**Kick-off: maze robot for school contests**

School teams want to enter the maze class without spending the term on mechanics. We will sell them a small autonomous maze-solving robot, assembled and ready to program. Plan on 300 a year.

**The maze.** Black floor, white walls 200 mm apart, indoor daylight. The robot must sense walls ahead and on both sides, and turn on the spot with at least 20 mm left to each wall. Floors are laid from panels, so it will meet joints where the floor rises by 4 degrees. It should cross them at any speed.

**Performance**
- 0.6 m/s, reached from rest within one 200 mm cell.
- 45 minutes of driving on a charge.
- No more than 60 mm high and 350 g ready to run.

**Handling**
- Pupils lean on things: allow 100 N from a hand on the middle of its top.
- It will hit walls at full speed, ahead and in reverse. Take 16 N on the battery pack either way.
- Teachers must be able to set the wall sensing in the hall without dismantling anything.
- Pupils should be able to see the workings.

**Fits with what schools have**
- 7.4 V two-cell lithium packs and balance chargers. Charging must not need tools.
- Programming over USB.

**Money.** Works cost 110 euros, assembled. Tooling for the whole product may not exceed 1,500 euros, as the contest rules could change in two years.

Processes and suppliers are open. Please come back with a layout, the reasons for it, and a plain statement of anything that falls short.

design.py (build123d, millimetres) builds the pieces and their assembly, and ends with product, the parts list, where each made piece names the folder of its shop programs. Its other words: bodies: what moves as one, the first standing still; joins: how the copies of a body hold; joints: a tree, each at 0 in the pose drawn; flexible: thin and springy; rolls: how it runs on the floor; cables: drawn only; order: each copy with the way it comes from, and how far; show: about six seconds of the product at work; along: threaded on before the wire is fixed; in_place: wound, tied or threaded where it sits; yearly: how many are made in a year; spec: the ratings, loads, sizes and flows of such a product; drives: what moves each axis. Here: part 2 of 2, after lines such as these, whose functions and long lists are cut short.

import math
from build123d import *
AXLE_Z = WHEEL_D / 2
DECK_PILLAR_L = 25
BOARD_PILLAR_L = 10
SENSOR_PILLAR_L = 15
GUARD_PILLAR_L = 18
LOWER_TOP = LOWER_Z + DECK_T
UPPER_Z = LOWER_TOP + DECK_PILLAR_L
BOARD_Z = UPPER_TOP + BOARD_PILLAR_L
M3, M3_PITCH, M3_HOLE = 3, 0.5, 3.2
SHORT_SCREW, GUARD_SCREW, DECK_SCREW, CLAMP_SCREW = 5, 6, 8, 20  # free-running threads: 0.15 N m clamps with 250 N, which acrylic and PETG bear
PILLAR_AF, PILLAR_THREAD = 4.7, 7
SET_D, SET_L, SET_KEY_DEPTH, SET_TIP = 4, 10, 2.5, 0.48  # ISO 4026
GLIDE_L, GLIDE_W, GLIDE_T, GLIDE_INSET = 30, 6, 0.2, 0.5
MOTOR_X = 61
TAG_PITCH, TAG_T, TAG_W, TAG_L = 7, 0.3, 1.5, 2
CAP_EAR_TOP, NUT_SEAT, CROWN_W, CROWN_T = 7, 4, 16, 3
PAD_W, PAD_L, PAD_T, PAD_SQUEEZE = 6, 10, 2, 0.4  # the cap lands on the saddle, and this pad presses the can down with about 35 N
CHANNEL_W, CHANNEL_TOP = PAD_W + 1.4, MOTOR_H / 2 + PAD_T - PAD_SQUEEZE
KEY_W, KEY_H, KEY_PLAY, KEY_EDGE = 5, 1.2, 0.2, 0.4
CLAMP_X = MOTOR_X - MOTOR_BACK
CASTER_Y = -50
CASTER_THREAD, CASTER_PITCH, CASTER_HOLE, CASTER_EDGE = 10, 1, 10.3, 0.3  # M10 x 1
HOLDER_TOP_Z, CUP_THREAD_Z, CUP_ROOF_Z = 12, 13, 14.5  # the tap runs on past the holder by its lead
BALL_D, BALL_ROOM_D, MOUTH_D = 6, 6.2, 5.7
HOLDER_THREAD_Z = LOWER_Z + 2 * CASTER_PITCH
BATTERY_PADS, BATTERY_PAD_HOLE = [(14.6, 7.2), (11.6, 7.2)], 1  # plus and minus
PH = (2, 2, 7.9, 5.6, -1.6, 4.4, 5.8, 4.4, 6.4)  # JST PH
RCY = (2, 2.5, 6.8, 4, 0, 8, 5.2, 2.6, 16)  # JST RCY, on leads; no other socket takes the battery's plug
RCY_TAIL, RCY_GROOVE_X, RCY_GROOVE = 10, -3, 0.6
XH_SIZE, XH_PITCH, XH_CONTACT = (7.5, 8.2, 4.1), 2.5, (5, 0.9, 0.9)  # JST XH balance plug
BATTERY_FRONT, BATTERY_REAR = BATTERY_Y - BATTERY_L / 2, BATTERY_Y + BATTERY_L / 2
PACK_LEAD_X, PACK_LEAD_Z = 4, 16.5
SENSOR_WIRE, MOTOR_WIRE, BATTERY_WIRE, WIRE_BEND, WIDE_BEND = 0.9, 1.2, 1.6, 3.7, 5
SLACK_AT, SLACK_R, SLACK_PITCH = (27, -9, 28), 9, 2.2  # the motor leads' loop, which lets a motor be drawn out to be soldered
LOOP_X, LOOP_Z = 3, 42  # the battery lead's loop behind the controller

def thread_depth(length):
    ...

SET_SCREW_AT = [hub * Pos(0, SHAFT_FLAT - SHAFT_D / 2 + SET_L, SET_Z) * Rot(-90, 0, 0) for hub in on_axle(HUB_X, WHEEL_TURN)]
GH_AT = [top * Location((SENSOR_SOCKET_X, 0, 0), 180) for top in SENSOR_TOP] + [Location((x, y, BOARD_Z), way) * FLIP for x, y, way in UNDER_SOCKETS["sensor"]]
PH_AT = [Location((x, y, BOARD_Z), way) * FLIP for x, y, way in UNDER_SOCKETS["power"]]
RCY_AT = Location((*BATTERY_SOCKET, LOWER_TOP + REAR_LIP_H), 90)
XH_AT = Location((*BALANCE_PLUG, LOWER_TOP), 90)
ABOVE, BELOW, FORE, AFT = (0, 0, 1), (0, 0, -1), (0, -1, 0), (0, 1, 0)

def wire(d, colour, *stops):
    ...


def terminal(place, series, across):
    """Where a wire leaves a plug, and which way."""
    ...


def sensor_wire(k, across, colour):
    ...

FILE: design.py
def motor_wire(k, across, colour):
    side = (1, -1)[k]
    start, way = terminal(PH_AT[k], PH, -side * across / 2)
    slope = Vector(0, -1, -2).normalized()
    tag = Vector(side * (CLAMP_X - TAG_L / 2), across * TAG_PITCH / 2, AXLE_Z + TAG_W / 2)
    comb = Vector(tag.X, tag.Y, AXLE_Z + CHANNEL_TOP + CROWN_T)
    middle, radius = Vector(side * SLACK_AT[0], *SLACK_AT[1:]), SLACK_R + across * SLACK_PITCH / 2
    slack = [(middle + (side * x * radius, y * radius, 0), (side * y, -x, 0)) for x, y in ((1, 0), (0, -1), (-1, 0))]
    back = start + slope * 2 * WIRE_BEND
    return wire(MOTOR_WIRE, colour, (start, way), (start + (way + slope) * WIRE_BEND, slope), (back, -way), (back + (-side * WIRE_BEND, 0, -WIRE_BEND), BELOW), *slack,
                (comb + (-side * WIRE_BEND, 0, WIRE_BEND), (side, 0, 0)), (comb, BELOW), (tag, BELOW))


def battery_wire(across, colour):
    """From its pad on the controller to the battery socket."""
    x, y = BATTERY_PADS[across < 0]
    end = (RCY_AT * Pos(-RCY_TAIL, across * RCY[1] / 2, RCY[3] / 2)).position
    loop_y = y + WIDE_BEND + x - LOOP_X
    return wire(BATTERY_WIRE, colour, ((x, y, BOARD_Z), BELOW), ((x, y + WIDE_BEND, BOARD_Z - WIDE_BEND), AFT), ((LOOP_X, loop_y, LOOP_Z), (-1, 0, 0)),
                ((end.X, loop_y, UPPER_Z), BELOW), (end + (0, -WIDE_BEND, WIDE_BEND), BELOW), (end, AFT))


def pack_wire(across, colour):
    """From the battery plug round to the pack."""
    start, way = terminal(RCY_AT, RCY, across / 2)
    turned = Vector(PACK_LEAD_X + across * RCY[1] / 2, start.Y, LOWER_TOP + BATTERY_WIRE)
    return wire(BATTERY_WIRE, colour, (start, way), ((start + turned) / 2 + way * (turned - start).length / 2, turned - start), (turned, FORE),
                ((turned.X, BATTERY_REAR, PACK_LEAD_Z), FORE))


def balance_wire(across, colour):
    start = (XH_AT * Pos(0, across * XH_PITCH, XH_SIZE[2] / 2)).position
    return wire(SENSOR_WIRE, colour, (start, FORE), ((start.X, BATTERY_REAR, PACK_LEAD_Z), FORE))


def copies(name, *numbers):
    return [f"{name}-{n}" for n in numbers]


def put(names, way, travel):
    return {"put": names, "from": [round(v, 3) for v in way], "travel": travel}


def standoff(length, grams):
    return {"bought": f"hexagon standoff M3 x {length}, female-female, {PILLAR_AF} across flats, brass", "material": "brass", "finish": "brass", "grams": grams,
            "threads": [{"male": False, "d": M3, "pitch": M3_PITCH, "from": [0, 0, z], "to": [0, 0, z + way * thread_depth(length)]} for z, way in ((0, 1), (length, -1))]}


MAZE_CELL = 200
GEARMOTOR = "micro metal gear motor N20, 6 V, 51.45:1, 420 rpm, 0.67 A and 0.053 N m at stall"
MOTOR_PARTS = ("Gearbox", "Gear train", "Motor can", "Motor end cap", "Motor shaft")
SENSOR_PARTS = ("Infrared emitter", "Infrared receiver", "Trimmer", "Sensor socket")
POWER_SWITCH, MODE_SWITCH = "miniature slide switch, two poles, surface mount, 30 V 0.3 A", "DIP switch, 3 ways, low profile, surface mount, 24 V 25 mA"
ON_BOARD = [*copies("Motor bridge", 1, 2), "Power switch-1", "Mode switch-1", *copies("Push button", 1, 2), *copies("Preset", 1, 2)]
WHEELS = [("left wheel", 1, 1), ("right wheel", 2, -1)]  # joint, copy, side

product = {
    "name": "Maze-solving robot",
    "yearly": 300,
    "pieces": {
        "Lower deck": {"folder": "lower_deck", "material": "acrylic", "finish": "#9c0e14 translucent plastic"},
        "Upper deck": {"folder": "upper_deck", "material": "acrylic", "finish": "#9c0e14 translucent plastic"},
        "Guard": {"folder": "guard", "material": "aluminium 6061-T6", "finish": "aluminium"},
        "Hub": {"folder": "hub", "material": "aluminium 6061-T6", "finish": "aluminium"},
        "Tyre": {"folder": "tyre", "material": "silicone", "finish": "#ff8a1e rubber"},
        "Motor saddle": {"folder": "motor_saddle", "material": "PETG", "finish": "black plastic"},
        "Motor cap": {"folder": "motor_cap", "material": "PETG", "finish": "black plastic"},
        "Caster cup": {"folder": "caster_cup", "material": "acetal (POM)", "finish": "#ece2e2 plastic",
                       "threads": [{"male": False, "d": CASTER_THREAD, "pitch": CASTER_PITCH, "from": [0, 0, LOWER_TOP], "to": [0, 0, CUP_THREAD_Z]}]},
        "Ball holder": {"folder": "ball_holder", "material": "brass C360", "finish": "brass",
                        "threads": [{"male": True, "d": CASTER_THREAD, "pitch": CASTER_PITCH, "from": [0, 0, HOLDER_TOP_Z], "to": [0, 0, HOLDER_THREAD_Z]}]},
        "Ball seat": {"folder": "ball_seat", "material": "acetal (POM)", "finish": "#ece2e2 plastic"},
        "Battery stop": {"folder": "battery_stop", "material": "PETG", "finish": "black plastic"},
        "Control board": {"folder": "control_board", "material": "FR4", "finish": "white plastic"},
        "Sensor board": {"folder": "sensor_board", "material": "FR4", "finish": "black plastic"},
        "Caster ball": {"bought": f"BALL {BALL_D}"},
        "Deck pillar": standoff(DECK_PILLAR_L, 3.3),
        "Sensor pillar": standoff(SENSOR_PILLAR_L, 1.8),
        "Board pillar": standoff(BOARD_PILLAR_L, 1.1),
        "Guard pillar": standoff(GUARD_PILLAR_L, 2.2),
        "Floor screw": {"bought": f"ISO7380 M3x{DECK_SCREW}", "finish": "zinc steel"},
        "Tail glide": {"bought": f"self-adhesive PTFE glide pad {GLIDE_L} x {GLIDE_W} x {GLIDE_T}", "material": "PTFE", "finish": "white plastic", "grams": 0.1},
        "Deck screw": {"bought": f"ISO7045 M3x{DECK_SCREW}", "finish": "zinc steel"},
        "Board screw": {"bought": f"ISO7045 M3x{SHORT_SCREW}", "finish": "zinc steel"},
        "Clamp screw": {"bought": f"ISO7380 M3x{CLAMP_SCREW}", "finish": "zinc steel"},
        "Guard screw": {"bought": f"ISO7380 M3x{GUARD_SCREW}", "finish": "zinc steel"},
        "Clamp nut": {"bought": "ISO4032 M3", "finish": "zinc steel"},
        "Set screw": {"bought": f"ISO4026 M4x{SET_L}", "finish": "blackened steel"},
        "Gearbox": {"bought": GEARMOTOR, "material": "brass", "finish": "brass", "grams": 2.5},
        "Gear train": {"bought": GEARMOTOR, "material": "steel", "finish": "blackened steel", "grams": 0.5},
        "Motor can": {"bought": GEARMOTOR, "material": "steel", "finish": "zinc steel", "grams": 5.9},
        "Motor end cap": {"bought": GEARMOTOR, "material": "PA6", "finish": "black plastic", "grams": 0.3},
        "Motor shaft": {"bought": GEARMOTOR, "material": "steel", "finish": "steel", "grams": 0.8},
        "Motor pad": {"bought": f"self-adhesive silicone pad {PAD_L} x {PAD_W} x {PAD_T}, 30 Shore A", "material": "silicone", "finish": "black rubber", "grams": 0.14},
        "Motor capacitor": {"bought": "ceramic disc capacitor 100 nF 50 V", "material": "ceramic", "finish": "#c98a3a plastic", "grams": 0.2},
        "Infrared emitter": {"bought": "infrared LED 5 mm, 940 nm, 100 mA", "material": "epoxy", "finish": "clear", "grams": 0.3},
        "Infrared receiver": {"bought": "infrared phototransistor 5 mm with daylight filter, SFH 300 FA", "material": "epoxy", "finish": "black plastic", "grams": 0.3},
        "Trimmer": {"bought": "trimmer 3362P, 10 k", "material": "PBT", "finish": "#3a7fdc plastic", "grams": 0.5},
        "Sensor socket": {"bought": "socket of JST GH type, as SM03B-GHS-TB but black, 3 ways, 1 A", "material": "PA6", "finish": "black plastic", "grams": 0.15},
        "Sensor plug": {"bought": "plug of JST GH type, as GHR-03V-S but black, with crimp contacts, 3 ways, 1 A", "material": "PA6", "finish": "black plastic", "grams": 0.1},
        "Power socket": {"bought": "socket of JST PH type, as S2B-PH-SM4-TB but black, 2 ways, 2 A", "material": "PA6", "finish": "black plastic", "grams": 0.4},
        "Power plug": {"bought": "plug of JST PH type, as PHR-2 but black, with crimp contacts, 2 ways, 2 A", "material": "PA6", "finish": "black plastic", "grams": 0.2},
        "Battery socket": {"bought": "socket JST RCY SYR-02T with crimp contacts, 2 ways, 3 A", "material": "PA6", "finish": "#c0281e plastic", "grams": 0.5},
        "Battery plug": {"bought": "plug JST RCY SYP-02T, as on the pack's lead, 2 ways, 3 A", "material": "PA6", "finish": "#c0281e plastic", "grams": 0.3},
        "Balance plug": {"bought": "plug JST XHP-3, as on the pack's balance lead, 3 ways, 3 A", "material": "PA6", "finish": "white plastic", "grams": 0.3},
        "Cable tie": {"bought": "cable tie 2.5 x 100, nylon, 80 N", "material": "PA6", "finish": "black plastic", "grams": 0.15, "flexible": True},
        "Motor bridge": {"bought": "H-bridge chip TLE9201SG, 5 to 28 V, 6 A", "material": "epoxy", "finish": "black plastic", "grams": 0.4},
        "Power switch": {"bought": POWER_SWITCH, "material": "PA6", "finish": "black plastic", "grams": 0.25},
        "Power slider": {"bought": POWER_SWITCH, "material": "PA6", "finish": "#f4ecd8 plastic", "grams": 0.01},
        "Mode switch": {"bought": MODE_SWITCH, "material": "PBT", "finish": "black plastic", "grams": 0.3},
        "Mode sliders": {"bought": MODE_SWITCH, "material": "PA6", "finish": "white plastic", "grams": 0.02},
        "Push button": {"bought": "tactile switch PTS810, 16 V 50 mA", "material": "PA6", "finish": "#f4ecd8 plastic", "grams": 0.06},
        "Preset": {"bought": "trimmer TC33X, 10 k", "material": "ceramic", "finish": "#e0dcb8 plastic", "grams": 0.04},
        "Battery": {"bought": "lithium polymer battery pack 2S, 7.4 V, 600 mAh, in a shrink sleeve, with a protection board that carries its thermistor, an RCY lead and an XH balance lead", "material": "lithium polymer", "finish": "#202024 plastic", "grams": 30},
        "Battery strap": {"bought": "hook-and-loop strap 10 x 150", "material": "fabric", "finish": "black fabric", "grams": 0.6, "flexible": True},
    },
    "bodies": {
        "chassis": ["Lower deck-1"],
        **{name: [f"{piece}-{n}" for piece in ("Motor shaft", "Hub", "Set screw", "Tyre")] for name, n, _ in WHEELS},
        "ball": ["Caster ball-1"],
    },
    "joins": [
        ["Battery strap-1", "Battery-1", "tie"],
        ["Battery strap-1", "Lower deck-1", "tie"],
        ["Cable tie-1", "Battery socket-1", "tie"],
        ["Cable tie-1", "Battery stop-1", "tie"],
        ["Battery plug-1", "Battery socket-1", "press"],
        ["Balance plug-1", "Lower deck-1", "rests"],  # at the end of its short lead
        ["Tail glide-1", "Lower deck-1", "glue"],  # by its own adhesive
        *[[f"Tyre-{n}", f"Hub-{n}", "press"] for n in (1, 2)],  # stretched on, and pulled off to reach the set screw
        *[[f"Motor pad-{n}", f"Motor cap-{n}", "glue"] for n in (1, 2)],  # by its own adhesive
        *[[f"Motor capacitor-{n}", f"Motor end cap-{n}", "solder"] for n in (1, 2)],  # to the two tags
        *[[f"{piece}-{n}", f"Sensor board-{n}", "solder"] for piece in SENSOR_PARTS for n in (1, 2, 3)],
        *[[part, "Control board-1", "solder"] for part in ON_BOARD + copies("Sensor socket", 4, 5, 6) + copies("Power socket", 1, 2)],
        *[[f"Sensor plug-{n}", f"Sensor socket-{n}", "press"] for n in range(1, 7)],  # these plugs latch
        *[[f"Power plug-{n}", f"Power socket-{n}", "press"] for n in (1, 2)],
    ],
    "joints": [
        *[{"name": name, "type": "hinge", "on": "chassis", "moves": name, "at": [side * MOTOR_X, 0, AXLE_Z], "axis": [1, 0, 0]} for name, _, side in WHEELS],
        {"name": "caster", "type": "ball", "on": "chassis", "moves": "ball", "at": [0, CASTER_Y, BALL_D / 2], "axis": [1, 0, 0]},
    ],
    # at 6 V: stall torque, a quarter of it for good, and the speed without load
    "drives": [{"joint": name, "by": [f"Gearbox-{n}", f"Motor shaft-{n}"], "rated": 0.013, "peak": 0.053, "speed": 2520} for name, n, _ in WHEELS],
    "rolls": {"along": [0, -1, 0], "wheels": [[name, f"Tyre-{n}"] for name, n, _ in WHEELS] + [["caster.turn", "Caster ball-1"]]},
    # Battery rail, 6 to 8.4 V, 1.9 A with both motors stalled on a full pack: pack, 3 A RCY plug in the open rear bay, red and black lead, pads J1,
    #   2 A resettable fuse, polarity MOSFET, and the MOSFET that the slide switch turns on. The switch, or the pulled plug, cuts both drives;
    #   the robot has no stop button, brake or encoder. A divider gives the rail's voltage to input PF4: the program holds 6 V by PWM and warns of a flat pack.
    # Charging: the pack stays in; its RCY plug is pulled, and a 2S balance charger's lead goes onto the XH plug beside it.
    # Logic rail, 5 V, 0.2 A of 1 A: step-down converter U4 through diode D1, or the USB socket through a 0.5 A fuse and diode D2. D1 keeps USB off the battery rail.
    #   TVS array U6, just behind the USB socket, clamps both data lines and the fused USB supply. The rail also feeds each bridge's VSO pin, which wakes it.
    # Left motor, 0.22 A rated and 0.67 A at stall: bridge U3, 6 A, resettable fuse F2 (holds 0.25 A, trips at 0.5 A), socket J2, blue and violet lead.
    #   Right motor: bridge U2, fuse F3, socket J3.
    # Front, left and right sensor, 5 V, 45 mA each: sockets J4, J5, J6 to inputs PF6, PF5, PF7; yellow 5 V, black ground, green signal.
    "cables": [
        *[sensor_wire(k, across, colour) for k in range(3) for across, colour in ((-1, "#d8b050"), (0, "black"), (1, "#3f8f62"))],
        *[motor_wire(k, across, colour) for k in range(2) for across, colour in ((-1, "#5a4488"), (1, "#5570c8"))],
        *[lead(across, colour) for lead in (battery_wire, pack_wire) for across, colour in ((1, "#d8283a"), (-1, "black"))],
        *[balance_wire(across, colour) for across, colour in ((-1, "black"), (0, "white"), (1, "#d8283a"))],
    ],
    "order": [
        {"put": ["Lower deck-1"]},
        put(["Ball holder-1"], BELOW, 15),
        put(["Caster ball-1"], ABOVE, 15),
        put(["Ball seat-1"], ABOVE, 10),
        put(["Caster cup-1"], ABOVE, 12),
        put(copies("Motor saddle", 1, 2), ABOVE, 20),
        # each wheel goes onto its motor on the bench, the tyre over a fitting cone with the hub held; the two are laid in, and come out, as one
        *[step for _, n, side in WHEELS for step in (
            {"group": f"drive {n}", "steps": [{"put": [f"{piece}-{n}" for piece in MOTOR_PARTS]}, put([f"Motor capacitor-{n}"], (-side, 0, 0), 10),
                                              put([f"Hub-{n}"], (side, 0, 0), 30), put([f"Set screw-{n}"], Plane(SET_SCREW_AT[n - 1]).z_dir, 15),
                                              put([f"Tyre-{n}"], (side, 0, 0), 30)]},
            {"put": [f"@drive {n}"], "path": [[0, 0, KEY_H + KEY_PLAY], [side * 8, 0, 0], [0, 0, 30]]},
            {"group": f"cap {n}", "steps": [{"put": [f"Motor cap-{n}"]}, put([f"Motor pad-{n}"], BELOW, 10)]},
            put([f"@cap {n}"], ABOVE, 15))],
        put(copies("Clamp nut", 1, 2, 3, 4), ABOVE, 10),
        put(copies("Clamp screw", 1, 2, 3, 4), BELOW, 25),
        put(["Battery stop-1"], ABOVE, 20),
        put(["Clamp nut-5"], ABOVE, 10),
        put(copies("Deck pillar", *range(1, 9)) + copies("Sensor pillar", 1, 2, 3), ABOVE, 30),
        put(copies("Floor screw", *range(1, 13)), BELOW, 12),
        put(["Tail glide-1"], BELOW, 5),
        put(["Battery-1", "Balance plug-1"], ABOVE, 25),
        {"put": ["Battery strap-1"], "in_place": "tied"},
        *[step for n in (1, 2, 3) for step in (
            {"group": f"sensor {n}", "steps": [{"put": [f"Sensor board-{n}"]}, put([f"{piece}-{n}" for piece in SENSOR_PARTS], ABOVE, 10),
                                               put([f"Sensor plug-{n}"], Plane(GH_AT[n - 1]).x_dir, 6)]},
            put([f"@sensor {n}"], ABOVE, 20))],
        put(copies("Board screw", 1, 2, 3), ABOVE, 12),
        {"group": "top", "steps": [{"put": ["Upper deck-1"]}, put(copies("Board pillar", 1, 2, 3, 4) + copies("Guard pillar", 1, 2, 3, 4), ABOVE, 10), put(copies("Deck screw", *range(9, 17)), BELOW, 12)]},
        put(["@top"], ABOVE, 20),  # the free ends of the motor and sensor leads stand up through its openings
        put(copies("Deck screw", *range(1, 9)), ABOVE, 12),
        {"group": "controller", "steps": [{"put": ["Control board-1"]}, put([*ON_BOARD, "Power slider-1", "Mode sliders-1"], ABOVE, 10),
                                          put(copies("Sensor socket", 4, 5, 6) + copies("Power socket", 1, 2), BELOW, 10)]},
        put(["@controller"], ABOVE, 20),  # its battery lead goes down through the deck into the rear bay
        put(copies("Board screw", 4, 5), ABOVE, 12),
        put(copies("Sensor plug", 4, 5, 6), AFT, 6),
        *[put([f"Power plug-{n}"], (side, 0, 0), 8) for _, n, side in WHEELS],
        put(["Guard-1"], ABOVE, 15),
        put(copies("Guard screw", 1, 2, 3, 4), ABOVE, 12),
        put(["Battery socket-1"], AFT, 40),
        {"put": ["Cable tie-1"], "in_place": "tied"},
        put(["Battery plug-1"], AFT, 30),
    ],
    "show": [
        {"move": {"roll": MAZE_CELL}, "seconds": 1.5},
        {"move": {"roll": 2 * MAZE_CELL}, "seconds": 1.5},
        {"move": {"roll": 0}, "seconds": 3},
    ],
    "spec": {
        "size": [142, 124, None], "volts": 7.4,
        "grams": 260,
        # a hand leaning on it; a crash at full speed, ahead and in reverse
        "loads": [{"on": "Guard-1", "newtons": 100, "way": BELOW}, *[{"on": "Battery-1", "newtons": 16, "way": way} for way in (FORE, AFT)]],
    },
}
